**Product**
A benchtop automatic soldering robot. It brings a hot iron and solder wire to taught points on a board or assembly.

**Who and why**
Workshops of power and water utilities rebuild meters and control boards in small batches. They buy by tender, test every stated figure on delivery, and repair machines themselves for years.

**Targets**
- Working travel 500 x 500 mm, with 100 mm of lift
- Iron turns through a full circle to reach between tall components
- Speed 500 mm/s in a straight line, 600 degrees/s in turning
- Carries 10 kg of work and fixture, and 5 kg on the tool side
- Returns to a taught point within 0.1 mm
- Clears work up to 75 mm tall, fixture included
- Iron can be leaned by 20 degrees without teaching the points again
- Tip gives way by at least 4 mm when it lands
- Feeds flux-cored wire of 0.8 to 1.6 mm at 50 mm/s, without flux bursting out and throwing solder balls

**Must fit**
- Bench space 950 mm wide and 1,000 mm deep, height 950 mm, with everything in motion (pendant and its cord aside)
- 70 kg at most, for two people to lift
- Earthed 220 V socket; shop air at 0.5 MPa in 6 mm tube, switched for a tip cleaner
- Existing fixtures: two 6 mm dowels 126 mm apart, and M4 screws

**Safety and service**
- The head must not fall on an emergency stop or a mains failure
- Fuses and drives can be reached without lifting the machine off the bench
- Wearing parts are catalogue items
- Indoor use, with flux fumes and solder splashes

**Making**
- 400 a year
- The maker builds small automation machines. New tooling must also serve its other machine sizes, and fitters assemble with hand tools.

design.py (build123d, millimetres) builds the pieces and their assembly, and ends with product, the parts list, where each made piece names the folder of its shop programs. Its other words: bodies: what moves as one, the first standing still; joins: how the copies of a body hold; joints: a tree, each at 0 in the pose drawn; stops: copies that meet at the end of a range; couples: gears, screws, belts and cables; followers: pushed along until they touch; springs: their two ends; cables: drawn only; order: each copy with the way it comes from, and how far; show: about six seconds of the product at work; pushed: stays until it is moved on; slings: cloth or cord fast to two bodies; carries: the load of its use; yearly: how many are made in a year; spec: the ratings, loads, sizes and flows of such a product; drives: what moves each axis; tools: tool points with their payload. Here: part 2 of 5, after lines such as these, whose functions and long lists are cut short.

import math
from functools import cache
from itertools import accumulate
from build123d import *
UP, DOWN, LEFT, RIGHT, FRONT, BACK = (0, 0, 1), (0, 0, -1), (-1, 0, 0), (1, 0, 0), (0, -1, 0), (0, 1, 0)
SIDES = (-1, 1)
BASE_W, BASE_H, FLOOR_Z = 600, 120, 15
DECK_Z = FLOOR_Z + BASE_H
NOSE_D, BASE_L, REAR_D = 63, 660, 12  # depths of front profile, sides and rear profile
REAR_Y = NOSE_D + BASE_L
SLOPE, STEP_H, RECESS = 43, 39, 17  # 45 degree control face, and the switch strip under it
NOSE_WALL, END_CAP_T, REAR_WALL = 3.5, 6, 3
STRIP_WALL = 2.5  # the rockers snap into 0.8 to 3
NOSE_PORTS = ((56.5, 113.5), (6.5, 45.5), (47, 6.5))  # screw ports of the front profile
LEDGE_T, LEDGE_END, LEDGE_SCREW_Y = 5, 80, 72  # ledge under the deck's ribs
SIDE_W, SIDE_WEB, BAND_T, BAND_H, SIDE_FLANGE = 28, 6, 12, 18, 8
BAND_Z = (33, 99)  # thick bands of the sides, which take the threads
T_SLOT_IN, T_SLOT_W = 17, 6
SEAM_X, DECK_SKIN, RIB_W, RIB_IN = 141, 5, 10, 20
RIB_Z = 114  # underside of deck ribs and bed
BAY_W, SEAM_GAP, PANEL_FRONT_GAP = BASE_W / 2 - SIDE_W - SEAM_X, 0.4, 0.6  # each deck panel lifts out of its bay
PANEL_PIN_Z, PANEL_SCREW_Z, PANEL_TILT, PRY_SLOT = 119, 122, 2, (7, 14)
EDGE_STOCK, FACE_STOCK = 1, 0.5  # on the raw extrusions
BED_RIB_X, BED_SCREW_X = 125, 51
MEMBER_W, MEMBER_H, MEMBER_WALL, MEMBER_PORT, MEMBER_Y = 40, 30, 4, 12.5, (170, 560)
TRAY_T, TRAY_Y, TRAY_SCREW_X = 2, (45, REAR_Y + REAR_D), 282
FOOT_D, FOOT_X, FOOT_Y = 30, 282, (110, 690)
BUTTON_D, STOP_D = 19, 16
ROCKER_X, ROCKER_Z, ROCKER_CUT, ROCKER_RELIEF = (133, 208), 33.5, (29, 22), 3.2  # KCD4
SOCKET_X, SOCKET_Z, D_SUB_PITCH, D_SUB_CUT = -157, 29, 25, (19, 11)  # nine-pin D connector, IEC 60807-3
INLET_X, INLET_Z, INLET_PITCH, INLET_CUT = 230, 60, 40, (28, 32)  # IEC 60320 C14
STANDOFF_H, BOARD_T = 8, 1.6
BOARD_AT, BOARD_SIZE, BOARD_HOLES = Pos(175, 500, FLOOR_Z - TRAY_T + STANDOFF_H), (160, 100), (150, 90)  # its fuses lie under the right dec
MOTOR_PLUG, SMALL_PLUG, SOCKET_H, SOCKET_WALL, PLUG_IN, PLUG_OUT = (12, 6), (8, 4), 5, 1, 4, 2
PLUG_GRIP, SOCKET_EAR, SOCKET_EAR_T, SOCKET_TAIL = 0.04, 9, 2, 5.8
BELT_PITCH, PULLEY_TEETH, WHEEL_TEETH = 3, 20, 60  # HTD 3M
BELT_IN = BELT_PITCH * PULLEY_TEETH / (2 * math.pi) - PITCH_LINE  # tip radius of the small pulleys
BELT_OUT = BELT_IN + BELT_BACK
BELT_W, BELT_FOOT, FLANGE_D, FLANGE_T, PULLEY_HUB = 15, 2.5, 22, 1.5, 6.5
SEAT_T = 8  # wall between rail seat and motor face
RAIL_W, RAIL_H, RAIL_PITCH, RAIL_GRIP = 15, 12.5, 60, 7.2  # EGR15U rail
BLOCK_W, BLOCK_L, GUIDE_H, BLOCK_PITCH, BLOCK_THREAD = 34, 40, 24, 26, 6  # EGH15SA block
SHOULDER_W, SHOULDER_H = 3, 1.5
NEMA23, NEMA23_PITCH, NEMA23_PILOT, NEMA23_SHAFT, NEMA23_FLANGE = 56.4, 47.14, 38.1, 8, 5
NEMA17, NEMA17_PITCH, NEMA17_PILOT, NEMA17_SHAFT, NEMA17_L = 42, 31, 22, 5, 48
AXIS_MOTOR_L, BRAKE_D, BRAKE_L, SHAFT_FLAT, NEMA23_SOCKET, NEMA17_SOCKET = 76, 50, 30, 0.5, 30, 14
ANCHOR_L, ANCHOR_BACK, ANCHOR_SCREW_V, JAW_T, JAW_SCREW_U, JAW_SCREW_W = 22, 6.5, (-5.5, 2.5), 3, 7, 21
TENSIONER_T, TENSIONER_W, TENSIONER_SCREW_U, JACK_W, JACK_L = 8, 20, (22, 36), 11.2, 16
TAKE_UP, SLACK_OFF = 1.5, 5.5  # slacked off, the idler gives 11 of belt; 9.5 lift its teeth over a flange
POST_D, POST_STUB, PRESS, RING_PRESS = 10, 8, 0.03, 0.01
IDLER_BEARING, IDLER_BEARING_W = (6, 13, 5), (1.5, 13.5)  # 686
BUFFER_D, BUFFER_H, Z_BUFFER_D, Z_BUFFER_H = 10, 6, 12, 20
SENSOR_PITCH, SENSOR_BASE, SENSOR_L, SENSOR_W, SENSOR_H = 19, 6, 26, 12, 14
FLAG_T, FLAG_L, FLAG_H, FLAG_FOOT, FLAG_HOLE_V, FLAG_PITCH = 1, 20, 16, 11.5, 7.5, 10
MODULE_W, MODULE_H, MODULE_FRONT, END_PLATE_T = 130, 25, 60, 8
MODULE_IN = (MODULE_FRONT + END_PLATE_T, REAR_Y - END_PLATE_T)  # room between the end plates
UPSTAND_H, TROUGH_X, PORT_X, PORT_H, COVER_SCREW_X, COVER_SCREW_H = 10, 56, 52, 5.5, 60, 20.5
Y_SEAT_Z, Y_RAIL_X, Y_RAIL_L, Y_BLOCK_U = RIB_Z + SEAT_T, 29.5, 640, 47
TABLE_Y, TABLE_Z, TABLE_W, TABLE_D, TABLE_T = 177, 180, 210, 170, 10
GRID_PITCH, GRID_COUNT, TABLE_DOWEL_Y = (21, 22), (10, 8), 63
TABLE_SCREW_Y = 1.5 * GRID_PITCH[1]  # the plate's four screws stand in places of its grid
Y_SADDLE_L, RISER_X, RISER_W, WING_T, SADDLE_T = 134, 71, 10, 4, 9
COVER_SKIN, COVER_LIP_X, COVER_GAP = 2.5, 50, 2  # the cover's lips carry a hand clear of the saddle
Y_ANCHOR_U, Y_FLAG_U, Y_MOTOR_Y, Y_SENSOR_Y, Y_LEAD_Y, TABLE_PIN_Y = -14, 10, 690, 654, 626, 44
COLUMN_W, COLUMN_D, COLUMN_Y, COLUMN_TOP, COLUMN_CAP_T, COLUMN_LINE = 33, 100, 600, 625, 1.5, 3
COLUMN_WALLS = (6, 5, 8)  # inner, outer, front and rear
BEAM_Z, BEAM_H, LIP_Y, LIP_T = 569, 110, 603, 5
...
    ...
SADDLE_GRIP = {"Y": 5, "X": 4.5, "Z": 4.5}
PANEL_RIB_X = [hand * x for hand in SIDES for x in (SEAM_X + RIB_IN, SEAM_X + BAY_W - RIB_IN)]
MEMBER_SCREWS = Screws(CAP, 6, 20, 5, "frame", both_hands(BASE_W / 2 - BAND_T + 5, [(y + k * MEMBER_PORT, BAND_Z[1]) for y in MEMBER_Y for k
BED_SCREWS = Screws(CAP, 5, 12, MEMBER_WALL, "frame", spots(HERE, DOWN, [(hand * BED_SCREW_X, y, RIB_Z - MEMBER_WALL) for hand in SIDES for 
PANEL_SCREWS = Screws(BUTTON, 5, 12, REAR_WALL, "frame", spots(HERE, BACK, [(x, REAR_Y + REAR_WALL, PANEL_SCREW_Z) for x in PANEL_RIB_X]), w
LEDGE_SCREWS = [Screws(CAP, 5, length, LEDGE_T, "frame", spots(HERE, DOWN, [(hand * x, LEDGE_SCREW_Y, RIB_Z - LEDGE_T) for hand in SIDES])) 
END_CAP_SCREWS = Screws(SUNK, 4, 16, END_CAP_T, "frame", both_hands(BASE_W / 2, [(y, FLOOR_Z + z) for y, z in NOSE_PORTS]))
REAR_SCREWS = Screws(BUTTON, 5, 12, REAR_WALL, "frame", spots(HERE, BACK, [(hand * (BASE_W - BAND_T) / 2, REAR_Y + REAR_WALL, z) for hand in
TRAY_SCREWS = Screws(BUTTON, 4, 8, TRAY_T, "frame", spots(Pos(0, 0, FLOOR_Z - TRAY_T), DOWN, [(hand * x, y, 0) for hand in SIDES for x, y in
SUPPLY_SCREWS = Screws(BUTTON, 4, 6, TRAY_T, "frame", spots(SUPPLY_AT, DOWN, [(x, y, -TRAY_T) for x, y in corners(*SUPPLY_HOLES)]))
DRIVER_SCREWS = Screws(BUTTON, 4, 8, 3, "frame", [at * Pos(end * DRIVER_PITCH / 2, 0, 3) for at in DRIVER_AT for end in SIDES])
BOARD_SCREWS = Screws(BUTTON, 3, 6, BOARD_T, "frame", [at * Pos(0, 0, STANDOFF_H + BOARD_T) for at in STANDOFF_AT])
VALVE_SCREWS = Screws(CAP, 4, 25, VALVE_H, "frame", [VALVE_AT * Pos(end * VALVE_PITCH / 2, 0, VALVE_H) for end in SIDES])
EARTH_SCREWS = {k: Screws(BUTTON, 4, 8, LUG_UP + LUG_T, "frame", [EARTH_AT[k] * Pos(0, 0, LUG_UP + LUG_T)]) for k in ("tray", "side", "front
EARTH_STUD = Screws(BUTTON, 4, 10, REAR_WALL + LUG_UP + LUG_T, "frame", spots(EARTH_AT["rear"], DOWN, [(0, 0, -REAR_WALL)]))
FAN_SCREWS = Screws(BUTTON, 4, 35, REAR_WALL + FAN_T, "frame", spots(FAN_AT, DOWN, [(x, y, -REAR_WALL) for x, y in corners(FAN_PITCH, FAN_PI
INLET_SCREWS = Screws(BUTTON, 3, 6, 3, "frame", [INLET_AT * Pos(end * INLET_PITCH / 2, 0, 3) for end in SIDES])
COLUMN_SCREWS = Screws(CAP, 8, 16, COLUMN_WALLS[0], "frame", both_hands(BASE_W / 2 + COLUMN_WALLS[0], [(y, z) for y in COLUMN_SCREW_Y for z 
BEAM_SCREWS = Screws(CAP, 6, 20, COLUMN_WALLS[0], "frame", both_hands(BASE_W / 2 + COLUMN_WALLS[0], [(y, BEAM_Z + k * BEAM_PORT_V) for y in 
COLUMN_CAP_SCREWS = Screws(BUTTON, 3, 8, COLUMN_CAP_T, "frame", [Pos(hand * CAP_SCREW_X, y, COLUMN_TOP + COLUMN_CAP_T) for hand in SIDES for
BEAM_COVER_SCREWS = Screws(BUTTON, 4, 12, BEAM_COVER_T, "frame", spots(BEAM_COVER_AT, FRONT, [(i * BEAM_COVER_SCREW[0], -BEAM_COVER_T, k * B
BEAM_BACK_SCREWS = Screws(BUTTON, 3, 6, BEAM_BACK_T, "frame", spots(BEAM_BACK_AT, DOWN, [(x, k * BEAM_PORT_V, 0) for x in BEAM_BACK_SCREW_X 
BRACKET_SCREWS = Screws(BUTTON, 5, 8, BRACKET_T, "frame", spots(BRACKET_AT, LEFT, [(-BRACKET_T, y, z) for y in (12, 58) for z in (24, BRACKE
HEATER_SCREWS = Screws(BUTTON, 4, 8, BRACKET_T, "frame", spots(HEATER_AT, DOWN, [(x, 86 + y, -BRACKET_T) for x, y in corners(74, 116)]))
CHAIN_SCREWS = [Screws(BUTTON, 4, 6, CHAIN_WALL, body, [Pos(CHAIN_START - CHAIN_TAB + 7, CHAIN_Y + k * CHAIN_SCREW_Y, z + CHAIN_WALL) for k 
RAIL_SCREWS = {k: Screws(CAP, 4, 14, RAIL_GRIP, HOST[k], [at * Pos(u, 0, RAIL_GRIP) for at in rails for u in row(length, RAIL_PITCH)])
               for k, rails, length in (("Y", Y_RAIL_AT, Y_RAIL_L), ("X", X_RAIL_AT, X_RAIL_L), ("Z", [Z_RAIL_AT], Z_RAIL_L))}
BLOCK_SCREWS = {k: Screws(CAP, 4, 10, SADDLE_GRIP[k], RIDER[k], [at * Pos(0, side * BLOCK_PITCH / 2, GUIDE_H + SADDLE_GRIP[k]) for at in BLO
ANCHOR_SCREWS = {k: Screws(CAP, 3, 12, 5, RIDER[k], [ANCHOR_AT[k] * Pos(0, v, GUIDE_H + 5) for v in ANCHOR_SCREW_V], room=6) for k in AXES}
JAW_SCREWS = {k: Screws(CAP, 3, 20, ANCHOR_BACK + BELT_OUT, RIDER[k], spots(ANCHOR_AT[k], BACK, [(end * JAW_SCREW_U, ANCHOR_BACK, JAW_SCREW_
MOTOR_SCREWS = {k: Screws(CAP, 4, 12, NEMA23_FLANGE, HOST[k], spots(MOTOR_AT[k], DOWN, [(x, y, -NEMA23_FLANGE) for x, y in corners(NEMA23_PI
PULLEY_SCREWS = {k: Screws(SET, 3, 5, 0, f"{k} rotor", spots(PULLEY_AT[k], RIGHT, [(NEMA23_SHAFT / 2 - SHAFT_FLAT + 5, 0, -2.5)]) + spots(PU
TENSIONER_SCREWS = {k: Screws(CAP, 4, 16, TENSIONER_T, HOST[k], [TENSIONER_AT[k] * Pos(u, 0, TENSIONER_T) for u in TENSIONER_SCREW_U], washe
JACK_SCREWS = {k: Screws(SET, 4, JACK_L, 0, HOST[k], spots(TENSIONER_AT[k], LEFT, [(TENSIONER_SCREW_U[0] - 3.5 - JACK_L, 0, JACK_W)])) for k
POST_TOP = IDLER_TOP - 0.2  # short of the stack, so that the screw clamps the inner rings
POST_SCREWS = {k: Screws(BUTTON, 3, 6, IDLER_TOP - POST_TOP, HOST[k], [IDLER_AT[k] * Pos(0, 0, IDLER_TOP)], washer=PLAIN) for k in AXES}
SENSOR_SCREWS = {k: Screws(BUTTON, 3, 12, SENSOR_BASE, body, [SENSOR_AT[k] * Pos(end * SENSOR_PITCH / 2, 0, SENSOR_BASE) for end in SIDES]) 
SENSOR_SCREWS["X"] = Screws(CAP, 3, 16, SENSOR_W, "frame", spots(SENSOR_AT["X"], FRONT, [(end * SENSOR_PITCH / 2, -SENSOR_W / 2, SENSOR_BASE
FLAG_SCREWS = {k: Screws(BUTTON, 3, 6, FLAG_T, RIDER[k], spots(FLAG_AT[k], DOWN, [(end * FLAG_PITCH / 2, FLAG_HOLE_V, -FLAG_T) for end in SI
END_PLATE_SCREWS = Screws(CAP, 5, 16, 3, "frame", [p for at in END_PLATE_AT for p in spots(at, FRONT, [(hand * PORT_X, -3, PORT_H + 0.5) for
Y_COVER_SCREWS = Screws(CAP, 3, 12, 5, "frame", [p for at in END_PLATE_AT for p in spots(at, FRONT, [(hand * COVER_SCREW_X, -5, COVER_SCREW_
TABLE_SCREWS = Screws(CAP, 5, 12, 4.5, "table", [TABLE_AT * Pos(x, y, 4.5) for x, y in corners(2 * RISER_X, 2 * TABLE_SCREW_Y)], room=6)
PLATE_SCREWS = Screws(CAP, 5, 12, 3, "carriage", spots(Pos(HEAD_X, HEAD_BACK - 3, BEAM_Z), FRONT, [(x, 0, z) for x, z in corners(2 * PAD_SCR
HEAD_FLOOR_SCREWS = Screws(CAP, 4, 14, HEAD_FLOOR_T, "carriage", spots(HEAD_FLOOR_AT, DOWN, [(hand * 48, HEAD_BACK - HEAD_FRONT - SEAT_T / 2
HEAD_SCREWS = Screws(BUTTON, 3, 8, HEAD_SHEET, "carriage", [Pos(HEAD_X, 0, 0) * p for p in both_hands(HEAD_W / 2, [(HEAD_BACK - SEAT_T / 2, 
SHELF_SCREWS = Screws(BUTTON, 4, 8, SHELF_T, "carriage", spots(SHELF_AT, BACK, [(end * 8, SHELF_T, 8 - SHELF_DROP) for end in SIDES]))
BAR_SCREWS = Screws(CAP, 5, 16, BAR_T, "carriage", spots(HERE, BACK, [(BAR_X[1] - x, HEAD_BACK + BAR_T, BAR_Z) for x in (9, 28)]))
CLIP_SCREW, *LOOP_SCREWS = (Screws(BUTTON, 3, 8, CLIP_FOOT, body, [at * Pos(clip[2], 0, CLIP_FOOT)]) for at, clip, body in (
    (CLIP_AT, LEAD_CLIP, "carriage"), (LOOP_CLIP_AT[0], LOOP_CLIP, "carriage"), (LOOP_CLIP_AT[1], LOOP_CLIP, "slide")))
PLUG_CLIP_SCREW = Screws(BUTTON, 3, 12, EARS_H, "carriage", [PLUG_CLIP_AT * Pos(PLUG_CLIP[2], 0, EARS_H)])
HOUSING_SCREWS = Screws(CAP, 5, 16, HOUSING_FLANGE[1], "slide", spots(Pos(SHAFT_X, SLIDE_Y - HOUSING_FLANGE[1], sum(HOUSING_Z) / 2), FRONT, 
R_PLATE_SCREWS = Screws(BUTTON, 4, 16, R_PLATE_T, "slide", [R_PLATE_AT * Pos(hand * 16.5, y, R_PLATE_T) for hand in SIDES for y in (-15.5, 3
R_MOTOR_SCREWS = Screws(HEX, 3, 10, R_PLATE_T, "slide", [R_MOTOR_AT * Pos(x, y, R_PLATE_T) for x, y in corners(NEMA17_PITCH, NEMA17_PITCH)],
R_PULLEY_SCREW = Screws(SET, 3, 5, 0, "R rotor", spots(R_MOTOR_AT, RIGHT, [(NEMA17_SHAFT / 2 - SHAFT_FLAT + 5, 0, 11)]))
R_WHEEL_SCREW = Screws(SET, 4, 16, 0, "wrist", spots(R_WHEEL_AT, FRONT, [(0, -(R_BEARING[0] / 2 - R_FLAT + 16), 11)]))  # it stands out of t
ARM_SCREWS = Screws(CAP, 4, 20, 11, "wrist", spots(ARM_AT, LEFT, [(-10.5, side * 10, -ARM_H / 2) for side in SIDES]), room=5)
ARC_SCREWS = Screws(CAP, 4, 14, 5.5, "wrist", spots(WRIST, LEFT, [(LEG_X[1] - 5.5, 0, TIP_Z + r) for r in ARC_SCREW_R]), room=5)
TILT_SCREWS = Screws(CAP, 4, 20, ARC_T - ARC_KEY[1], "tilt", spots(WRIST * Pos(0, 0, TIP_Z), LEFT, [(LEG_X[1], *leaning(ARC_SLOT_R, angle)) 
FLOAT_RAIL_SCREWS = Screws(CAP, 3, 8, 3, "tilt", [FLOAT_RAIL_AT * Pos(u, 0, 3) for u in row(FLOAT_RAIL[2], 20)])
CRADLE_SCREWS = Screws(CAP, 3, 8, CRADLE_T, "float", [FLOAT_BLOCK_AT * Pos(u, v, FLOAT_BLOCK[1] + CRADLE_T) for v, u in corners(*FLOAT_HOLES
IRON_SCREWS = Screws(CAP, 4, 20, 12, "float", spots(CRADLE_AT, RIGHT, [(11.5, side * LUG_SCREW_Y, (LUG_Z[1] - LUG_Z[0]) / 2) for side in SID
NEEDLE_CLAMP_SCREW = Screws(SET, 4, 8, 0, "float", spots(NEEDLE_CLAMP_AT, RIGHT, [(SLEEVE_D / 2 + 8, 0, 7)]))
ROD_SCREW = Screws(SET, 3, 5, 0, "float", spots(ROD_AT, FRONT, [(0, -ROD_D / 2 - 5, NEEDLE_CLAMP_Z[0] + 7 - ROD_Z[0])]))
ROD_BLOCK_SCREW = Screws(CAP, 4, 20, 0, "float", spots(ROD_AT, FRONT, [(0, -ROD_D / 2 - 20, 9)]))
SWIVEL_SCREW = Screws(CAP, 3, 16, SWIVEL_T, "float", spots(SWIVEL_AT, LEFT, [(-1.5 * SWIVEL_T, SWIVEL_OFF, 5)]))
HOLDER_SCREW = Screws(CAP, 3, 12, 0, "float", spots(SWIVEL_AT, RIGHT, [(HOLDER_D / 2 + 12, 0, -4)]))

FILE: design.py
FEEDER_SCREWS = Screws(SUNK, 4, 12, FEEDER_T, "carriage", spots(HERE, FRONT, [(x, FEEDER_Y, BAR_Z - 2) for x in (-382, -326)]))
WALL_SCREWS = Screws(SUNK, 4, 12, FEEDER_T, "carriage", [at * facing((CASE_WALL / 2, FEEDER_T, z), BACK) for at in WALL_AT for z in (-14, 76)])
CASE_SCREWS = Screws(BUTTON, 3, 6, CASE_SHEET, "carriage", spots(HERE, FRONT, [(at.position.X + CASE_WALL / 2, CASE_FRONT, z) for at in WALL_AT for z in CASE_SCREW_Z]))
SKIRT_SCREWS = Screws(BUTTON, 3, 6, CASE_SHEET, "carriage", spots(HERE, DOWN, [(at.position.X + CASE_WALL / 2, SKIRT_FRONT + 12, SKIRT_Z) for at in WALL_AT]))
FEED_MOTOR_SCREWS = Screws(CAP, 3, 8, 4.5, "carriage", [FEED_MOTOR_AT * Pos(x, y, 4.5) for x, y in corners(NEMA17_PITCH, NEMA17_PITCH)], room=4)
HUB_SCREW = Screws(SET, 3, 4, 0, "blade", spots(HUB_AT, RIGHT, [(NEMA17_SHAFT / 2 - SHAFT_FLAT + 4, 0, -2.5)]))
LEVER_SCREW = Screws(SET, 4, 4, 0, "lever", spots(HERE, FRONT, [(LEVER_SCREW_X, ROCKER_Y - ROCKER_D / 2 + SHAFT_FLAT - 4, ROCKER_SHAFT_Z)]))
DEPTH_SCREW = Screws(SET, 3, 16, 0, "lever", spots(HERE, FRONT, [(DEPTH_X, FEEDER_Y - 16, DEPTH_Z)]))
LEVER_STOP = Screws(SET, 4, 20, 0, "carriage", spots(HERE, BACK, [(LEVER_X, HEAD_BACK, ROCKER_SHAFT_Z - TAIL_DROP)]))  # stands in the spring
OUTLET_SCREWS = Screws(CAP, 3, 25, 19, "carriage", spots(HERE, LEFT, [(CASE_X[0] - 19, FEEDER_Y - 6.5, z) for z in (OUTLET_Z[0] + 4.5, OUTLET_Z[1] - 4.5)]), room=5)
FERRULE_SCREW = Screws(CAP, 4, 6, 0, "carriage", spots(OUTLET_AT, LEFT, [(-FERRULE_D / 2 - 6, 0, 9)]))
SOCKET_SCREWS = Screws(BUTTON, 3, 6, SOCKET_EAR_T, "carriage", [SMALL_PLUG_AT["wire"] * Pos(x, 0, SOCKET_EAR_T - SOCKET_H) for x in half(2 * SOCKET_EAR)])
GUIDE_SCREW = Screws(CAP, 3, 25, 19, "carriage", [GUIDE_AT * Pos(0, 0, 19)])

COLUMN_DOWELS = Dowels(6, "frame", 2 * ["Left side-1"] + 2 * ["Right side-1"], both_hands(BASE_W / 2, [(COLUMN_Y + COLUMN_D / 2, z) for z in BAND_Z]))
BED_DOWELS = Dowels(6, "frame", 2 * ["Table bed-1"], spots(HERE, DOWN, [(0, y, RIB_Z) for y in MEMBER_Y]))
BEAM_DOWELS = Dowels(4, "frame", 4 * ["Beam-1"], both_hands(BASE_W / 2, [(X_SEAT_Y + SEAT_T / 2, BEAM_Z + k * BEAM_PIN_V) for k in SIDES]))
TABLE_DOWELS = Dowels(4, "table", 2 * ["Table saddle-1"], [TABLE_AT * Pos(k * RISER_X, k * TABLE_PIN_Y) for k in SIDES])
PLATE_DOWELS = Dowels(4, "carriage", 2 * ["Head saddle-1"], spots(HERE, FRONT, [(HEAD_X, HEAD_BACK, BEAM_Z + k * PAD_V) for k in SIDES]))
HOUSING_DOWELS = Dowels(4, "slide", 2 * ["Slide plate-1"], spots(HERE, FRONT, [(SHAFT_X + x, SLIDE_Y, sum(HOUSING_Z) / 2) for x in half(HOUSING_HOLES[0])]))
ARM_DOWEL = Dowels(4, "wrist", ["Crank arm-1"], spots(ARM_AT, LEFT, [(ARM_BORE / 2 - 1, 0, -ARM_H / 2)]))
# The front of each deck panel hooks into the front profile by two pins
PANEL_DOWELS = [Dowels(4, "frame", 2 * [f"Deck panel-{k + 1}"], spots(HERE, FRONT, [(x, NOSE_D + PANEL_FRONT_GAP, PANEL_PIN_Z) for x in PANEL_RIB_X[2 * k:2 * k + 2]])) for k in range(2)]


def behind_sheet(thickness, *patterns):
    """Places on the far face of the sheet that screws go into, z away from it."""
    return [place * Pos(0, 0, -screws.grip - thickness) * Rot(180, 0, 0) for screws in patterns for place in screws.places]


TRAY_NUT_AT, SHELF_NUT_AT = behind_sheet(TRAY_T, DRIVER_SCREWS, VALVE_SCREWS, EARTH_SCREWS["tray"]), behind_sheet(SHELF_T, CHAIN_SCREWS[1])


# ================================================================ Features
ON = (Align.CENTER, Align.CENTER, Align.MIN)
CUT = Mode.SUBTRACT


def block(xs, ys, zs, mode=Mode.ADD):
    """A box between limits."""
    with Locations((sum(xs) / 2, sum(ys) / 2, sum(zs) / 2)):
        Box(abs(xs[1] - xs[0]), abs(ys[1] - ys[0]), abs(zs[1] - zs[0]), mode=mode)


def patch(xs, ys, radius=0, mode=Mode.ADD):
    """A rectangle between limits, in a sketch."""
    with Locations((sum(xs) / 2, sum(ys) / 2)):
        if radius:
            RectangleRounded(abs(xs[1] - xs[0]), abs(ys[1] - ys[0]), radius, mode=mode)
        else:
            Rectangle(abs(xs[1] - xs[0]), abs(ys[1] - ys[0]), mode=mode)


def discs(d, points, mode=Mode.ADD):
    with Locations(*points):
        Circle(d / 2, mode=mode)


def rod(d, start, way, length, mode=Mode.ADD):
    with Locations(facing(start, way)):
        Cylinder(d / 2, length, align=ON, mode=mode)


def near(shape, *points):
    """The corners of a sketch that lie at these points."""
    return [min(shape.vertices(), key=lambda v: math.hypot(v.X - x, v.Y - y)) for x, y in points]


def profile(*points):
    """The half section (radius, z) of a round piece."""
    with BuildSketch(Plane.XZ) as section:
        Polygon(*points, align=None)
    return section.sketch


def sleeve(bore, outside, length):
    with BuildPart() as tube:
        with BuildSketch():
            Circle(outside / 2)
            Circle(bore / 2, mode=CUT)
        extrude(amount=length)
    return tube.part


def window(place, width, height, radius, depth):
    """A rounded opening, cut from a place against its z."""
    with BuildSketch(Plane(place)) as opening:
        RectangleRounded(width, height, radius)
    extrude(opening.sketch, amount=-depth, mode=CUT)


def bent(points, thickness, radius, plane, side):
    """The section of a strip bent along a path; side says where its thickness lies, radius is the path's."""
    with BuildSketch(plane) as section:
        with BuildLine():
            FilletPolyline(*points, radius=radius)
            offset(amount=thickness, side=side)
        make_face()
    return section.sketch


@cache
def bore_shape(*points):
    with BuildPart() as tool:
        revolve(profile(*points), Axis.Z)
    return tool.part


def sink(at, places, *points):
    """Cuts a round hole of this half section at each place, in the piece that stands at `at`."""
    with Locations(*[at.inverse() * place for place in places]):
        add(bore_shape(*points), mode=CUT)


def drill(at, places, d, depth):
    sink(at, places, (0, 0), (d / 2, 0), (d / 2, -depth), (0, -depth))


def seat(at, places, d, depth, lead=0.4):
    """A bore that something fits, with a lead-in at its mouth."""
    sink(at, places, (0, 0), (d / 2 + lead, 0), (d / 2, -lead), (d / 2, -depth), (0, -depth))


def thread(at, places, d, depth):
    """Blind tapped holes: the thread at its major diameter, then the tap drill and its point."""
    core = (d - PITCH[d]) / 2
    floor = depth + 2 * PITCH[d]
    sink(at, places, (0, 0), (d / 2, 0), (d / 2, -depth), (core, -depth), (core, -floor), (0, -floor - 0.6 * core))


def clear(at, *patterns):
    """Clearance holes for screws, with their counterbores or countersinks."""
    for screws in patterns:
        r, foot = CLEARANCE[screws.d] / 2, -screws.grip
        if screws.kind == SUNK:
            head = 1.15 * screws.d
            sink(at, screws.places, (0, 0), (head, 0), (r, r - head), (r, foot), (0, foot))
        elif screws.room:
            head = (WASHERS[screws.washer][screws.d][1] + 1 if screws.washer else COUNTERBORE[screws.d]) / 2
            sink(at, screws.places, (0, screws.room), (head, screws.room), (head, 0), (r, 0), (r, foot), (0, foot))
        else:
            drill(at, screws.places, 2 * r, screws.grip)


def tap(at, *patterns, through=0):
    """Tapped holes for screws: through a wall of this thickness, or blind, 1.5 pitches past the tip."""
    for screws in patterns:
        mouths = [place * Pos(0, 0, -screws.grip) for place in screws.places]
        if through:
            drill(at, mouths, screws.d, through)
        else:
            thread(at, mouths, screws.d, math.ceil(screws.length - screws.lift - screws.grip + 1.5 * PITCH[screws.d]))


def tap_to_bore(at, screws, outside=12):
    """Tapped holes for screws whose tips bear on something in a bore."""
    sink(at, screws.places, (0, outside), (screws.d / 2, outside), (screws.d / 2, -screws.length - 1.5), (0, -screws.length - 1.5))


def pin_holes(at, dowels, held, through=0, lead=PIN_LEAD, step=1):
    """Reamed holes in the piece that holds the dowels, or in the one that they locate: through a wall of this thickness, or blind."""
    r, mouths = dowels.d / 2, [place if held else place * Rot(180, 0, 0) for place in dowels.places[::step]]
    depth = DOWEL_HELD[dowels.d] + PIN_ROOM if held else PIN_DEPTH[dowels.d]
    if through:
        seat(at, mouths, dowels.d, through, lead)
    else:
        sink(at, mouths, (0, 0), *([(r + lead, 0)] if lead else []), (r, -lead), (r, -depth), (0, -depth - 0.6 * r))


def hole_and_slot(at, dowels, through=0):
    """What a pair of dowels locates: a reamed hole for the first, and for the second a slot that points at it and takes up the scatter of their distance."""
    pin_holes(at, dowels, held=False, through=through, step=2)
    width = dowels.d + PIN_SLOT_PLAY
    for first, second in zip(dowels.places[::2], dowels.places[1::2]):
        plane = Plane(at.inverse() * frame(second.position, second.position - first.position, Plane(second).z_dir))
        with BuildSketch(plane) as slot:
            SlotCenterToCenter(PIN_SLOT, width)
        extrude(slot.sketch, amount=through or PIN_DEPTH[dowels.d], mode=CUT)
        with BuildSketch(plane) as mouth:
            SlotCenterToCenter(PIN_SLOT, width + 2 * PIN_LEAD)
        extrude(mouth.sketch, amount=PIN_LEAD, taper=45, mode=CUT)


def long_hole(d, span, mode=CUT):
    """A slot along x between two centres, in a sketch."""
    with Locations((sum(span) / 2, 0)):
        SlotCenterToCenter(span[1] - span[0], d, mode=mode)


def arc_band(width, centre, mode=Mode.ADD):
    """A ring on the radius along which the iron leans, in a sketch; centre is the height of the tip."""
    discs(2 * ARC_SLOT_R + width, [(0, centre)], mode)
    discs(2 * ARC_SLOT_R - width, [(0, centre)], CUT)


def drive_seats(at, axis):
    """What a belt axis needs in its wall: the motor's pilot bore, the idler's slot and their tapped holes."""
    seat(at, [MOTOR_AT[axis] * Rot(180, 0, 0)], NEMA23_PILOT + 0.1, SEAT_T)
    with BuildSketch(Plane(at.inverse() * IDLER_AT[axis])) as slot:
        long_hole(POST_D + 0.5, (-TAKE_UP, SLACK_OFF), Mode.ADD)
    extrude(slot.sketch, amount=-SEAT_T, mode=CUT)
    tap(at, MOTOR_SCREWS[axis], TENSIONER_SCREWS[axis], RAIL_SCREWS[axis], through=SEAT_T)


# ================================================================ Base
def nose_outline():
    return [(NOSE_D, BASE_H), (SLOPE, BASE_H), (0, BASE_H - SLOPE), (0, STEP_H), (RECESS, STEP_H), (RECESS, 0), (NOSE_D, 0)]


def nose_section():
    ledge = RIB_Z - FLOOR_Z
    with BuildSketch(Plane.YZ) as section:
        Polygon(*nose_outline(), align=None)
        offset(amount=-NOSE_WALL, kind=Kind.INTERSECTION, mode=CUT)
        patch((NOSE_D - 5, NOSE_D), (NOSE_WALL, ledge - LEDGE_T), mode=CUT)
        patch((RECESS + STRIP_WALL, RECESS + NOSE_WALL), (NOSE_WALL, STEP_H), mode=CUT)
        patch((NOSE_D - NOSE_WALL, LEDGE_END), (ledge - LEDGE_T, ledge))
        patch((NOSE_D - 13, NOSE_D), (0, 6))
        discs(9, NOSE_PORTS)
        discs(4 - PITCH[4], NOSE_PORTS, CUT)
    return section.sketch

def make_front_profile():
    with BuildPart() as nose:
        extrude(nose_section(), amount=BASE_W / 2 - END_CAP_T, both=True)
        own = NOSE_AT.inverse()
        window(own * DISPLAY_AT, 40, 20, 3, NOSE_WALL)
        drill(NOSE_AT, BUTTON_AT, BUTTON_D + 0.25, NOSE_WALL)
        drill(NOSE_AT, [STOP_AT], STOP_D + 0.25, NOSE_WALL)
        for place in ROCKER_AT:
            with BuildSketch(Plane(own * place)):
                Rectangle(*ROCKER_CUT)
                discs(ROCKER_RELIEF, corners(ROCKER_CUT[0], ROCKER_CUT[1] - ROCKER_RELIEF))  # clear the square corners, under the bezel
            extrude(amount=-STRIP_WALL, mode=CUT)
        window(own * SOCKET_AT, *D_SUB_CUT, 3, STRIP_WALL)
        drill(NOSE_AT, [SOCKET_AT * Pos(x, 0) for x in half(D_SUB_PITCH)], 3.2, STRIP_WALL)
        drill(NOSE_AT, spots(HERE, BACK, [(x, NOSE_D, PANEL_PIN_Z) for x in PANEL_RIB_X]), CLEARANCE[4], NOSE_WALL)
        clear(NOSE_AT, *LEDGE_SCREWS)
        tap(NOSE_AT, END_CAP_SCREWS, TRAY_SCREWS)
        tap(NOSE_AT, EARTH_SCREWS["front"], through=LEDGE_T)
    return nose.part


def end_cap(hand):
    with BuildPart() as cap:
        with BuildSketch(Plane.YZ):
            Polygon(*nose_outline(), align=None)
        extrude(amount=END_CAP_T / 2, both=True)
        clear(END_CAP_AT[hand], END_CAP_SCREWS)
    return cap.part


def make_left_end_cap():
    return end_cap(-1)


def make_right_end_cap():
    return end_cap(1)


def side_section(hand):
    def inward(*depths):
        return [-hand * depth for depth in depths]

    with BuildSketch(Plane.XZ) as section:
        patch(inward(0, SIDE_WEB), (0, BASE_H))
        patch(inward(0, SIDE_W), (0, SIDE_FLANGE))
        patch(inward(0, SIDE_W), (BASE_H - 12, BASE_H))
        patch(inward(0, BAND_T), (0, BAND_Z[0] - FLOOR_Z + BAND_H / 2))
        patch(inward(0, BAND_T), [BAND_Z[1] - FLOOR_Z + z for z in half(BAND_H)])
        patch(inward(T_SLOT_IN - T_SLOT_W / 2, T_SLOT_IN + T_SLOT_W / 2), (BASE_H - 3, BASE_H), mode=CUT)
        patch(inward(T_SLOT_IN - 5.5, T_SLOT_IN + 5.5), (BASE_H - 7.5, BASE_H - 3), 0.5, CUT)  # for M5 slot nuts
        chamfer(near(section, (-hand * SIDE_W, BASE_H), (0, BASE_H)), 0.6)
    return section.sketch


def loom_way(at):
    """The opening through which the cables pass from the base into the left column."""
    place = frame((-BASE_W / 2 + SIDE_WEB, CHAIN_Y, sum(BAND_Z) / 2), BACK, RIGHT)
    window(at.inverse() * place, 52, 44, 6, SIDE_WEB + COLUMN_WALLS[0])


def side(hand):
    at = SIDE_AT[hand]
    with BuildPart() as wall:
        extrude(side_section(hand), amount=-BASE_L)
        if hand < 0:
            loom_way(at)
        clear(at, MEMBER_SCREWS)
        tap(at, REAR_SCREWS, EARTH_SCREWS["side"])
        tap(at, COLUMN_SCREWS, through=BAND_T)
        tap(at, TRAY_SCREWS, through=SIDE_FLANGE)
        drill(at, [place * Rot(180, 0, 0) for place in FOOT_AT], 8, SIDE_FLANGE)
        pin_holes(at, COLUMN_DOWELS, held=True, through=BAND_T)
    return wall.part


def make_left_side():
    return side(-1)


def make_right_side():
    return side(1)


def member_section():
    ports = [(end * MEMBER_PORT, 0) for end in SIDES]
    with BuildSketch(Plane.YZ) as section:
        RectangleRounded(MEMBER_W, MEMBER_H, 1)
        RectangleRounded(MEMBER_W - 2 * MEMBER_WALL, MEMBER_H - 2 * MEMBER_WALL, 1, mode=CUT)
        discs(12, ports)
        discs(6 - PITCH[6], ports, CUT)
    return section.sketch


def make_cross_member():
    with BuildPart() as member:
        extrude(member_section(), amount=BASE_W / 2 - BAND_T, both=True)
        clear(MEMBER_AT[0], BED_SCREWS)
        pin_holes(MEMBER_AT[0], BED_DOWELS, held=False, through=MEMBER_WALL)
        tap(MEMBER_AT[0], MEMBER_SCREWS)
    return member.part


def deck_skin(section, width, ribs, raw):
    """A stretch of deck on its ribs; the bevels make the seams. The raw extrusion has stock on both edges."""
    top, stock = DECK_Z - RIB_Z, EDGE_STOCK if raw else 0
    patch(half(width + 2 * stock), (top - DECK_SKIN, top))
    chamfer(near(section, (-width / 2, top), (width / 2, top)), 0.6 + stock)
    for x in ribs:
        patch((x - RIB_W / 2, x + RIB_W / 2), (0, top))


def panel_section(raw=False):
    with BuildSketch(Plane.XZ) as section:
        deck_skin(section, BAY_W - 2 * SEAM_GAP, half(BAY_W - 2 * RIB_IN), raw)
    return section.sketch


def make_deck_panel():
    with BuildPart() as panel:
        extrude(panel_section(), amount=PANEL_FRONT_GAP - BASE_L)
        tap(PANEL_AT[0], PANEL_SCREWS)
        pin_holes(PANEL_AT[0], PANEL_DOWELS[0], held=True)
    return panel.part


def rail_seats(rail_v, floor, way, raw):
    """The shoulder beside the master rail; the raw extrusion has strips of stock over both seats."""
    edge = rail_v + RAIL_W / 2
    strips = [(rail_v - RAIL_W / 2, edge + SHOULDER_W), (-rail_v + RAIL_W / 2, -edge)] if raw else [(edge, edge + SHOULDER_W)]
    return [(strip, (floor, floor + way * SHOULDER_H)) for strip in strips]


def bed_section(raw=False):
    deck, outer = DECK_Z - RIB_Z, MODULE_W / 2 - 1
    ports = [(hand * PORT_X, deck + PORT_H + 0.5) for hand in SIDES]
    with BuildSketch(Plane.XZ) as section:
        deck_skin(section, 2 * SEAM_X, half(2 * BED_RIB_X), raw)
        patch((-outer, outer), (0, deck + UPSTAND_H))
        patch((-TROUGH_X, TROUGH_X), (SEAT_T, deck + UPSTAND_H), mode=CUT)
        for hand in SIDES:
            patch((hand * (PORT_X - 4.5), hand * outer), (deck + 1, deck + UPSTAND_H))
        discs(5 - PITCH[5], ports, CUT)
        for across, height in rail_seats(Y_RAIL_X, SEAT_T, 1, raw):
            patch(across, height)
    return section.sketch


def make_table_bed():
    deck = DECK_Z - RIB_Z
    with BuildPart() as bed:
        extrude(bed_section(), amount=-BASE_L)
        for ends in ((0, MODULE_IN[0] - NOSE_D), (MODULE_IN[1] - NOSE_D, BASE_L)):
            block(half(MODULE_W), ends, (deck, deck + UPSTAND_H), CUT)  # seats of the end plates
        drive_seats(BED_AT, "Y")
        tap(BED_AT, BED_SCREWS, LEDGE_SCREWS[1], SENSOR_SCREWS["Y"], through=SEAT_T)
        tap(BED_AT, LEDGE_SCREWS[0], END_PLATE_SCREWS)
        pin_holes(BED_AT, BED_DOWELS, held=True, through=SEAT_T)
        drill(BED_AT, [Y_AXIS * Pos(Y_LEAD_Y, 0)], 11, SEAT_T)  # way of the sensor's lead
    return bed.part


def rear_section():
    with BuildSketch(Plane.YZ) as section:
        patch((0, REAR_D), (0, BASE_H))
        patch((REAR_WALL, REAR_D + 2), (REAR_WALL, BASE_H - REAR_WALL), 1, CUT)
    return section.sketch


def make_rear_profile():
    own = REAR_AT.inverse()
    with BuildPart() as rear:
        extrude(rear_section(), amount=BASE_W / 2, both=True)
        for k, length in enumerate((36, 50, 56, 50, 36)):
            window(own * FAN_AT * Pos(0, 9.5 * (k - 2)), length - 8 * (k in (0, 4)), 6.5, 3.2, REAR_WALL)
        window(own * INLET_AT, *INLET_CUT, 3, REAR_WALL)
        for panel in PANEL_AT:
            window(own * frame((panel.position.X, REAR_Y, PANEL_SCREW_Z), RIGHT, FRONT), *PRY_SLOT, 3, REAR_WALL)  # a screwdriver lifts the panel's end
        drill(REAR_AT, [GLAND_AT, *AIR_AT], 12, REAR_WALL)
        clear(REAR_AT, REAR_SCREWS, PANEL_SCREWS, FAN_SCREWS, EARTH_STUD)
        tap(REAR_AT, INLET_SCREWS, through=REAR_WALL)
    return rear.part


def make_floor_tray():
    with BuildPart() as tray:
        with BuildSketch():
            RectangleRounded(BASE_W - 2, TRAY_Y[1] - TRAY_Y[0], 3)
            with Locations((60, 120 - TRAY_AT.position.Y)), GridLocations(12, 0, 16, 1):
                SlotOverall(60, 5, rotation=90, mode=CUT)  # air inlet
            with Locations(*[(hand * BASE_W / 2, y - TRAY_AT.position.Y) for hand in SIDES for y in FOOT_Y]):
                SlotCenterToCenter(BASE_W - 2 * FOOT_X, FOOT_D + 4, mode=CUT)  # it comes off with the feet in place
        extrude(amount=TRAY_T)
        clear(TRAY_AT, TRAY_SCREWS, SUPPLY_SCREWS)
        drill(TRAY_AT, TRAY_NUT_AT, CLINCH_HOLE, TRAY_T)
        drill(TRAY_AT, [place * Pos(0, 0, TRAY_T) for place in STANDOFF_AT], 4.2, TRAY_T)
    return tray.part


def make_interface_board():
    with BuildPart() as board:
        with BuildSketch():
            Rectangle(*BOARD_SIZE)
            discs(3.2, corners(*BOARD_HOLES), CUT)
        extrude(amount=BOARD_T)
    return board.part


# ================================================================ Belt axes
def make_belt_anchor():
    top = BELT_FOOT + BELT_W + 0.5
    with BuildPart() as anchor:
        block(half(ANCHOR_L), (-BELT_IN, ANCHOR_BACK), (BELT_FOOT - 0.5, GUIDE_H))
        block(half(ANCHOR_L), (-BELT_OUT, 0), (top, GUIDE_H))
        block(half(ANCHOR_L), (0.5 - SENSOR_W / 2, ANCHOR_BACK), (0, SENSOR_BASE + 1), CUT)  # passes over the Y sensor's plug
        with BuildSketch(Plane.XZ.offset(BELT_IN)):
            with Locations((0, top / 2 - 0.25)), GridLocations(BELT_PITCH, 0, 7, 1):
                SlotOverall(top, 1.9, rotation=90)  # gaps for the belt's teeth
        extrude(amount=-1.2, mode=CUT)
        clear(ANCHOR_AT["Y"], JAW_SCREWS["Y"])
        tap(ANCHOR_AT["Y"], ANCHOR_SCREWS["Y"])
    return anchor.part


def make_belt_jaw():
    with BuildPart() as jaw:
        with BuildSketch(Plane.XZ.offset(BELT_OUT)):
            patch(half(ANCHOR_L), (BELT_FOOT - 0.5, GUIDE_H), 1)
        extrude(amount=JAW_T)
        tap(ANCHOR_AT["Y"], JAW_SCREWS["Y"], through=JAW_T)
    return jaw.part


def make_tensioner():
    lug = (POST_STUB / 2 + 1, TENSIONER_SCREW_U[0] - WASHERS[PLAIN][4][1] / 2 - SLACK_OFF)
    with BuildPart() as tensioner:
        with BuildSketch():
            patch((-9, TENSIONER_SCREW_U[1] + 8), half(TENSIONER_W), 2)
            with Locations(*[(u, 0) for u in TENSIONER_SCREW_U]):
                long_hole(CLEARANCE[4], (-SLACK_OFF, TAKE_UP))
        extrude(amount=TENSIONER_T)
        block(lug, half(TENSIONER_W), (TENSIONER_T, JACK_W + 3.8))
        rod(4, (lug[0], 0, JACK_W), RIGHT, lug[1] - lug[0], CUT)
        seat(HERE, [facing((0, 0, 0), DOWN)], POST_STUB, TENSIONER_T)
    return tensioner.part


def make_idler_post():
    stub, journal, foot, collar = (POST_STUB + PRESS) / 2, IDLER_BEARING[0] / 2, -SEAT_T - TENSIONER_T, IDLER_BEARING_W[0]
    with BuildPart() as post:
        revolve(profile((0, foot), (stub - 0.5, foot), (stub, foot + 0.5), (stub, -SEAT_T), (POST_D / 2, -SEAT_T), (POST_D / 2, 0), (4, 0), (4, collar),
                        (journal, collar), (journal, POST_TOP - 0.3), (journal - 0.3, POST_TOP), (0, POST_TOP)), Axis.Z)
        tap(IDLER_AT["Y"], POST_SCREWS["Y"])
    return post.part


def make_idler_spacer():
    return sleeve(IDLER_BEARING[0] + 0.1, 8, IDLER_BEARING_W[1] - IDLER_BEARING_W[0] - IDLER_BEARING[2])


def home_flag(length, height):
    with BuildPart() as flag:
        extrude(bent([(FLAG_FOOT, 0), (-FLAG_T / 2, 0), (-FLAG_T / 2, -height)], FLAG_T, 2 * FLAG_T, Plane.YZ, Side.LEFT), amount=length / 2, both=True)
        if length > FLAG_L:
            block((FLAG_L / 2, length), (-FLAG_T, FLAG_FOOT), (-3 * FLAG_T, 0), CUT)  # clears the Z tensioner
        clear(FLAG_AT["Y"], FLAG_SCREWS["Y"])
    return flag.part


def make_home_flag():
    return home_flag(FLAG_L, FLAG_H)


def make_long_flag():  # covers the X sensor from home to the left end
    return home_flag(X_FLAG_L, X_FLAG_H)


# ================================================================ Table
def make_end_plate():
    with BuildPart() as plate:
        block(half(MODULE_W), (-END_PLATE_T, 0), (0, MODULE_H))
        clear(END_PLATE_AT[0], END_PLATE_SCREWS, Y_COVER_SCREWS)
        thread(END_PLATE_AT[0], BUFFER_AT[:1], 3, 5)
    return plate.part


def table_cover_section():
    lip = 2 * (MODULE_H - COVER_SCREW_H) - 1
    with BuildSketch(Plane.XZ) as section:
        patch(half(MODULE_W), (-lip, 0))
        patch(half(2 * COVER_LIP_X), (-lip - 2, -COVER_SKIN), 1, CUT)
        fillet(near(section, (-MODULE_W / 2, 0), (MODULE_W / 2, 0)), 1)
    return section.sketch


def make_table_cover():
    with BuildPart() as cover:
        extrude(table_cover_section(), amount=(MODULE_IN[1] - MODULE_IN[0]) / 2, both=True)
        tap(Y_COVER_AT, Y_COVER_SCREWS)
    return cover.part


def table_saddle_section(raw=False):
    """The raw extrusion has stock on the blocks' seat and on the risers."""
    top, stock = TABLE_Z - TABLE_T - Y_SADDLE_AT.position.Z, FACE_STOCK if raw else 0
    with BuildSketch(Plane.XZ) as section:
        patch(half(2 * RISER_X), (-stock, WING_T))
        patch(half(2 * (COVER_LIP_X - COVER_GAP)), (-stock, SADDLE_T))
        for hand in SIDES:
            patch([hand * RISER_X + x for x in half(RISER_W)], (-stock, top + stock))
    return section.sketch


def make_table_saddle():
    with BuildPart() as saddle:
        extrude(table_saddle_section(), amount=Y_SADDLE_L / 2, both=True)
        clear(Y_SADDLE_AT, BLOCK_SCREWS["Y"], ANCHOR_SCREWS["Y"])
        tap(Y_SADDLE_AT, TABLE_SCREWS)
        pin_holes(Y_SADDLE_AT, TABLE_DOWELS, held=True)
        tap(Y_SADDLE_AT, FLAG_SCREWS["Y"], through=SADDLE_T)
    return saddle.part


def make_fixture_plate():
    grid = [place.position for place in GridLocations(*GRID_PITCH, *GRID_COUNT).local_locations]
    threads = [Pos(p.X, p.Y, TABLE_T) for p in grid if math.hypot(abs(p.X) - RISER_X, abs(p.Y) - TABLE_SCREW_Y) > COUNTERBORE[5]]
    with BuildPart() as plate:
        with BuildSketch():
            RectangleRounded(TABLE_W, TABLE_D, 4)
            discs(6, [(0, end * TABLE_DOWEL_Y) for end in SIDES], CUT)  # 6 H7 for the fixtures' dowels
        extrude(amount=TABLE_T)
        seat(HERE, threads, 4, TABLE_T, 0.5)  # tapped M4 for the fixtures
        clear(TABLE_AT, TABLE_SCREWS)
        hole_and_slot(TABLE_AT, TABLE_DOWELS)
    return plate.part


# ================================================================ Gantry
def column_section(hand):
    inner, outer, ends = COLUMN_WALLS
    with BuildSketch() as section:
        patch((0, hand * COLUMN_W), (0, COLUMN_D), 1)
        patch((hand * inner, hand * (COLUMN_W - outer)), (ends, COLUMN_D - ends), 2, CUT)
        for y in (6, COLUMN_D - 6):
            Polygon((0, y - 1), (hand * 0.8, y), (0, y + 1), align=None, mode=CUT)  # lines along the inner face
        x = hand * (COLUMN_W - COLUMN_LINE)
        for y, deep in ((0, 0.6), (COLUMN_D, -0.6)):
            Polygon((x - 0.8, y), (x + 0.8, y), (x, y + deep), align=None, mode=CUT)  # and along the outer edges
    return section.sketch


def column(hand):
    at = COLUMN_AT[hand]
    with BuildPart() as post:
        extrude(column_section(hand), amount=COLUMN_TOP - FLOOR_Z)
        if hand < 0:
            loom_way(at)
            window(frame((0, CHAIN_Y - COLUMN_Y, BEAM_Z - FLOOR_Z - 2), BACK, RIGHT), 40, 60, 6, COLUMN_WALLS[0])  # into the beam
            tap(at, BRACKET_SCREWS, through=COLUMN_WALLS[1])
        clear(at, COLUMN_SCREWS, BEAM_SCREWS)
        tap(at, COLUMN_CAP_SCREWS)
        tap(at, BEAM_COVER_SCREWS, through=COLUMN_WALLS[2])
        for dowels in (COLUMN_DOWELS, BEAM_DOWELS):
            hole_and_slot(at, dowels, through=COLUMN_WALLS[0])
        drill(at, BUFFER_AT[2:], 3, COLUMN_WALLS[0])
    return post.part


def make_left_column():
    return column(-1)


def make_right_column():
    return column(1)


def make_column_cap():
    with BuildPart() as cap:
        with BuildSketch():
            RectangleRounded(COLUMN_W + 1, COLUMN_D + 1, 1.5)
        extrude(amount=COLUMN_CAP_T)
        clear(COLUMN_CAP_AT[1], COLUMN_CAP_SCREWS)
    return cap.part


def beam_section(raw=False):
    depth, top = COLUMN_Y + COLUMN_D - X_SEAT_Y, BEAM_H / 2
    ports = [(y - X_SEAT_Y, k * BEAM_PORT_V) for y in BEAM_PORT_Y for k in SIDES]
    with BuildSketch(Plane.YZ) as section:
        patch((0, SEAT_T), half(BEAM_H))
        for k in SIDES:
            patch((LIP_Y - X_SEAT_Y, 0), (k * (top - LIP_T), k * top))
            patch((0, depth), (k * DUCT_H / 2, k * top))
            patch((ports[0][0] + 5.5, ports[-1][0] - 5.5), (k * (DUCT_H / 2 + CELL_WALL), k * (top - CELL_WALL)), 1.5, CUT)
        discs(6 - PITCH[6], ports, CUT)
        for across, height in rail_seats(X_RAIL_V, 0, -1, raw):
            patch(height, across)
    return section.sketch


def make_beam():
    with BuildPart() as beam:
        extrude(beam_section(), amount=BASE_W / 2, both=True)
        drive_seats(BEAM_AT, "X")
        window(Pos(CHAIN_FEED_X, CHAIN_Y - X_SEAT_Y, BEAM_H / 2), 50, 38, 6, (BEAM_H - DUCT_H) / 2)  # from the duct up to the chain
        tap(BEAM_AT, BEAM_SCREWS, BEAM_BACK_SCREWS)
        pin_holes(BEAM_AT, BEAM_DOWELS, held=True)
        tap(BEAM_AT, CHAIN_SCREWS[0], through=CELL_WALL)
        tap(BEAM_AT, SENSOR_SCREWS["X"], through=LIP_T)
    return beam.part


def beam_cover_section():
    top, flat, skin = BEAM_COVER_H / 2, BEAM_COVER_H / 2 - BEAM_COVER_BEVEL, 3
    with BuildSketch(Plane.YZ) as section:
        Polygon((0, top), (-1.5, top), (-BEAM_COVER_T, flat), (-BEAM_COVER_T, -flat), (-1.5, -top), (0, -top), align=None)
        patch((skin - BEAM_COVER_T, 2), half(2 * BEAM_COVER_SCREW[1] - 9), 1, CUT)
        for k in SIDES:
            patch((skin - BEAM_COVER_T, 2), (k * (BEAM_COVER_SCREW[1] + 4.5), k * flat), 1, CUT)
        with Locations((-BEAM_COVER_T, 0)), GridLocations(0, GROOVE_PITCH, 1, GROOVES):
            Polygon((0, -GROOVE_W / 2), (GROOVE_DEPTH, 0), (0, GROOVE_W / 2), align=None, mode=CUT)
    return section.sketch


def make_beam_cover():
    with BuildPart() as cover:
        extrude(beam_cover_section(), amount=BEAM_COVER_L / 2, both=True)
        clear(BEAM_COVER_AT, BEAM_COVER_SCREWS)
    return cover.part


def make_duct_cover():
    with BuildPart() as cover:
        with BuildSketch():
            patch((0.5 - BASE_W / 2, BEAM_BACK_END), half(BEAM_H - 2), 2)
            discs(10, [(CHAIN_FEED_X, GROMMET_Z - BEAM_Z)], CUT)  # grommet of the iron lead
            patch([CHAIN_FEED_X + x for x in half(LEADS["iron"] + 1)], (-BEAM_H, GROMMET_Z - BEAM_Z), mode=CUT)  # the lead goes in with its plugs on
        extrude(amount=BEAM_BACK_T)
        clear(BEAM_BACK_AT, BEAM_BACK_SCREWS)
    return cover.part


def head_saddle_section(raw=False):
    """A web on the blocks, and two arms that reach round the beam's cover to the head plate. The raw extrusion has stock on both seats."""
    inner, outer, stock = BEAM_COVER_H / 2 + 1, BEAM_H / 2 - LIP_T - 1, FACE_STOCK if raw else 0
    front = -X_SADDLE_D - stock
    with BuildSketch(Plane.YZ) as section:
        patch((-X_SADDLE_WEB, stock), (-outer, outer))
        for k in SIDES:
            patch((front, 0), (k * inner, k * outer))
            patch((front, -X_SADDLE_WEB - 2), (k * inner, k * (PAD_V + 5)))
    return section.sketch

def make_head_saddle():
    with BuildPart() as saddle:
        extrude(head_saddle_section(), amount=X_SADDLE_L / 2, both=True)
        for x, z in corners(2 * X_BLOCK_U, 2 * (X_RAIL_V + BLOCK_PITCH / 2 + SCREW_WELL_OUT)):
            window(frame((x, -X_SADDLE_D, z), RIGHT, FRONT), *SCREW_WELL, SCREW_WELL_R, X_SADDLE_D - SADDLE_GRIP["X"])
        clear(X_SADDLE_AT, BLOCK_SCREWS["X"], ANCHOR_SCREWS["X"])
        tap(X_SADDLE_AT, PLATE_SCREWS, through=11)
        pin_holes(X_SADDLE_AT, PLATE_DOWELS, held=True, through=11)
    return saddle.part


def make_controller_bracket():
    with BuildPart() as bracket:
        extrude(bent([(0, BRACKET_UP), (0, 0), (-BRACKET_OUT, 0)], BRACKET_T, 2 * BRACKET_T, Plane.XZ, Side.RIGHT), amount=BRACKET_Y[0] - BRACKET_Y[1])
        clear(BRACKET_AT, BRACKET_SCREWS, HEATER_SCREWS)
    return bracket.part


# ================================================================ Head
def make_head_plate():
    own = PLATE_AT.inverse()
    with BuildPart() as plate:
        block(half(PLATE_W), (0, SEAT_T), (0, PLATE_Z[1] - PLATE_Z[0]))
        window(own * Z_RAIL_AT * Pos(0, 0, Z_GROOVE), 2 * Z_BUFFER_OFF + Z_BUFFER_D + 4, RAIL_W + 0.2, 4, Z_GROOVE)
        window(own * frame((HEAD_X - 38, PLATE_Y, Z_MOTOR_Z + 14), RIGHT, FRONT), 36, 30, 6, SEAT_T)  # cable way
        window(own * frame((HEAD_X + PLATE_W / 2, PLATE_Y, NOTCH_Z), RIGHT, FRONT), 30, 24, 6, SEAT_T)  # way of the slide's leads
        drive_seats(PLATE_AT, "Z")
        clear(PLATE_AT, PLATE_SCREWS)
        tap(PLATE_AT, SENSOR_SCREWS["Z"], FLAG_SCREWS["X"], SHELF_SCREWS, BAR_SCREWS, CLIP_SCREW, LOOP_SCREWS[0], through=SEAT_T)
        hole_and_slot(PLATE_AT, PLATE_DOWELS, through=SEAT_T)
        tap(PLATE_AT, HEAD_SCREWS, HEAD_FLOOR_SCREWS)
        drill(PLATE_AT, Z_BUFFER_AT, 4, SEAT_T)
    return plate.part


def make_head_cover():
    x, hood, height = HEAD_W / 2, HOOD_Y - HEAD_FRONT, HEAD_Z[1] - HEAD_Z[0]
    with BuildPart() as cover:
        extrude(bent([(-x, hood), (-x, 0), (x, 0), (x, hood)], HEAD_SHEET, HEAD_BEND + HEAD_SHEET, Plane.XY, Side.LEFT), amount=height)
        block((-x, x), (HEAD_BACK - HEAD_FRONT, hood), (0, HOOD_Z - HEAD_Z[0]), CUT)
        clear(HEAD_AT, HEAD_SCREWS)
    return cover.part


def inside_head(depth, gap):
    """The plan of the room in the head cover."""
    with BuildSketch() as plan:
        patch(half(PLATE_W - 2 * gap), (HEAD_SHEET + gap, depth))
        fillet(plan.vertices().group_by(Axis.Y)[0], HEAD_BEND - gap)
    return plan.sketch


def make_head_lid():
    hood, drop = HOOD_Y - HEAD_FRONT, HEAD_Z[1] - HOOD_Z
    with BuildPart() as lid:
        extrude(bent([(HEAD_SHEET, 0), (hood, 0), (hood, -drop)], HEAD_SHEET, 2 * HEAD_SHEET, Plane.YZ, Side.RIGHT), amount=PLATE_W / 2, both=True)
        extrude(inside_head(hood, 0), amount=-drop, mode=Mode.INTERSECT)
        with BuildSketch(Plane.XZ.offset(-hood)):
            patch([Z_BELT_X - HEAD_X + x for x in half(NEMA23 + 3)], (-2 * drop, Z_MOTOR_Z + NEMA23 / 2 + 1.5 - HEAD_Z[1]), 4)  # passes over the Z motor
        extrude(amount=HEAD_SHEET, mode=CUT)
    return lid.part


def make_head_floor():
    with BuildPart() as floor:
        extrude(inside_head(HEAD_BACK - HEAD_FRONT, 0), amount=HEAD_FLOOR_T)
        rod(SHAFT_D + 2, (SHAFT_X - HEAD_X, SHAFT_Y - HEAD_FRONT, 0), UP, HEAD_FLOOR_T, CUT)
        clear(HEAD_FLOOR_AT, HEAD_FLOOR_SCREWS)
        tap(HEAD_FLOOR_AT, HEAD_SCREWS)
    return floor.part


def make_chain_shelf():
    with BuildPart() as shelf:
        extrude(bent([(0, -SHELF_DROP), (0, 0), (CHAIN_Y + CHAIN_W / 2 - HEAD_BACK, 0)], SHELF_T, 2 * SHELF_T, Plane.YZ, Side.RIGHT), amount=SHELF_W / 2, both=True)
        clear(SHELF_AT, SHELF_SCREWS)
        drill(SHELF_AT, SHELF_NUT_AT, CLINCH_HOLE, SHELF_T)
    return shelf.part


def make_feeder_bar():
    with BuildPart() as bar:
        block((0, BAR_X[1] - BAR_X[0]), (0, BAR_T), half(BAR_H))
        clear(BAR_AT, BAR_SCREWS)
        tap(BAR_AT, FEEDER_SCREWS, PLUG_CLIP_SCREW, through=BAR_T)
    return bar.part


def make_slide_plate():
    across, height = [x - SHAFT_X for x in SLIDE_X], SLIDE_Z[1] - SLIDE_Z[0]
    with BuildPart() as slide:
        with BuildSketch(Plane.XZ) as outline:
            patch(across, (0, height))
            patch((HOUSING_FLANGE[0] / 2 + 1, across[1]), (0, Z_ANCHOR_Z - SLIDE_Z[0] - 20), mode=CUT)
            patch((0, SLIDE_TAB[0]), [LOOP_CLIP_Z[1] - SLIDE_Z[0] + z for z in half(SLIDE_TAB[1])])  # carries the leads' clip
            patch((across[0], 20), (Z_BLOCK_Z[1] + BLOCK_L / 2 - SLIDE_Z[0], height), mode=CUT)
            fillet(outline.vertices(), 6)
        extrude(amount=-SLIDE_T)
        block((BLOCK_W / 2 + 1.5, across[1]), (SLIDE_T - Z_GROOVE, SLIDE_T), (0, height), CUT)  # seat of anchor and flag
        clear(SLIDE_AT, BLOCK_SCREWS["Z"], ANCHOR_SCREWS["Z"])
        tap(SLIDE_AT, HOUSING_SCREWS, SENSOR_SCREWS["R"], FLAG_SCREWS["Z"], LOOP_SCREWS[1], through=SLIDE_T)
        pin_holes(SLIDE_AT, HOUSING_DOWELS, held=True, through=SLIDE_T)
    return slide.part


def make_bearing_housing():
    back, height = SLIDE_Y - SHAFT_Y, HOUSING_Z[1] - HOUSING_Z[0]
    with BuildPart() as housing:
        with BuildSketch():
            patch(half(HOUSING_W), (-HOUSING_NOSE, back))
            patch(half(HOUSING_FLANGE[0]), (back - HOUSING_FLANGE[1], back))
            Circle(R_BEARING[1] / 2 - 2, mode=CUT)
        extrude(amount=height)
        seat(HOUSING_AT, [R_PLATE_AT], R_SEAT, height - HOUSING_LIP, 0.5)
        clear(HOUSING_AT, HOUSING_SCREWS)
        hole_and_slot(HOUSING_AT, HOUSING_DOWELS, through=HOUSING_FLANGE[1])
        tap(HOUSING_AT, R_PLATE_SCREWS)
    return housing.part


def make_inner_spacer():
    return sleeve(R_BEARING[0] + 0.25, 19, R_SPACER_L)


def make_stop_pin():
    r, (foot, height) = R_STOP_D / 2, R_STOP_FOOT
    with BuildPart() as pin:
        revolve(profile((0, 0), (foot / 2, 0), (foot / 2, height), (r, height), (r, R_STOP_H - 0.4), (r - 0.4, R_STOP_H), (0, R_STOP_H)), Axis.Z)
    return pin.part


def make_motor_plate():  # presses the wave spring, guides the stop pin and carries the R motor
    slack, (foot, height) = (-R_SLACK_OFF, R_TAKE_UP), R_STOP_FOOT
    with BuildPart() as plate:
        with BuildSketch():
            patch((-HOUSING_W / 2, R_CENTRES + NEMA17 / 2 + 2), (-HOUSING_NOSE, SLIDE_Y - SHAFT_Y - 5), 4)
            Circle(12, mode=CUT)
            with Locations((R_CENTRES, 0)):
                long_hole(NEMA17_PILOT + 0.2, slack)
                with Locations(*corners(NEMA17_PITCH, NEMA17_PITCH)):
                    long_hole(CLEARANCE[3], slack)  # the motor slides to tension the belt
        extrude(amount=R_PLATE_T)
        for width, depth in ((R_STOP_D + R_STOP_PLAY, R_PLATE_T), (foot + 2 * R_STOP_PLAY, height + R_STOP_PLAY)):
            with BuildSketch(Plane(R_PLATE_AT.inverse() * R_STOP_AT)):
                SlotCenterToCenter(2 * R_STOP_TRAVEL - R_STOP_PLAY, width)
            extrude(amount=depth, mode=CUT)
        clear(R_PLATE_AT, R_PLATE_SCREWS)
    return plate.part


R_NECK = HOUSING_Z[1] + R_WHEEL_H + FLAG_T - 0.2 - ARM_Z
R_THREAD = (R_NECK, R_NECK + 9)  # M12x1


def make_wrist_shaft():
    collar, journal, stub, (neck, top) = HOUSING_Z[0] + HOUSING_LIP - ARM_Z, R_BEARING[0] / 2, ARM_BORE / 2, R_THREAD
    with BuildPart() as shaft:
        revolve(profile((0, -ARM_H), (stub - 0.5, -ARM_H), (stub, 0.5 - ARM_H), (stub, 0), (SHAFT_D / 2, 0), (SHAFT_D / 2, collar - 6), (9.5, collar - 4.5), (9.5, collar),
                        (journal, collar), (journal, neck - 0.3), (journal - 0.3, neck), (5.2, neck), (5.2, neck + 2), (6, neck + 2), (6, top - 0.8), (5.2, top), (0, top)), Axis.Z)
        block(half(SHAFT_D), (-journal, R_FLAT - journal), (HOUSING_Z[1] + 6 - ARM_Z, neck), CUT)  # for the wheel's set screw and the flag
        rod(ARM_DOWEL.d, (-stub, 0, -ARM_H / 2), RIGHT, ARM_BORE, CUT)  # clocks the crank arm
    return shaft.part


def make_wrist_flag():  # covers its sensor from home to the plus end
    journal = R_BEARING[0] / 2
    with BuildPart() as flag:
        with BuildSketch():
            Circle(R_FLAG_R)
            Polygon((0, 0), *[leaning(2 * R_FLAG_R, R_POSE + turn) for turn in (R_HOME, 90, 180)], align=None, mode=Mode.INTERSECT)
            Circle(14)
            Circle(journal + 0.1, mode=CUT)
            patch(half(12), (-journal - 1, R_FLAT - journal - 0.1))
        extrude(amount=FLAG_T)
    return flag.part
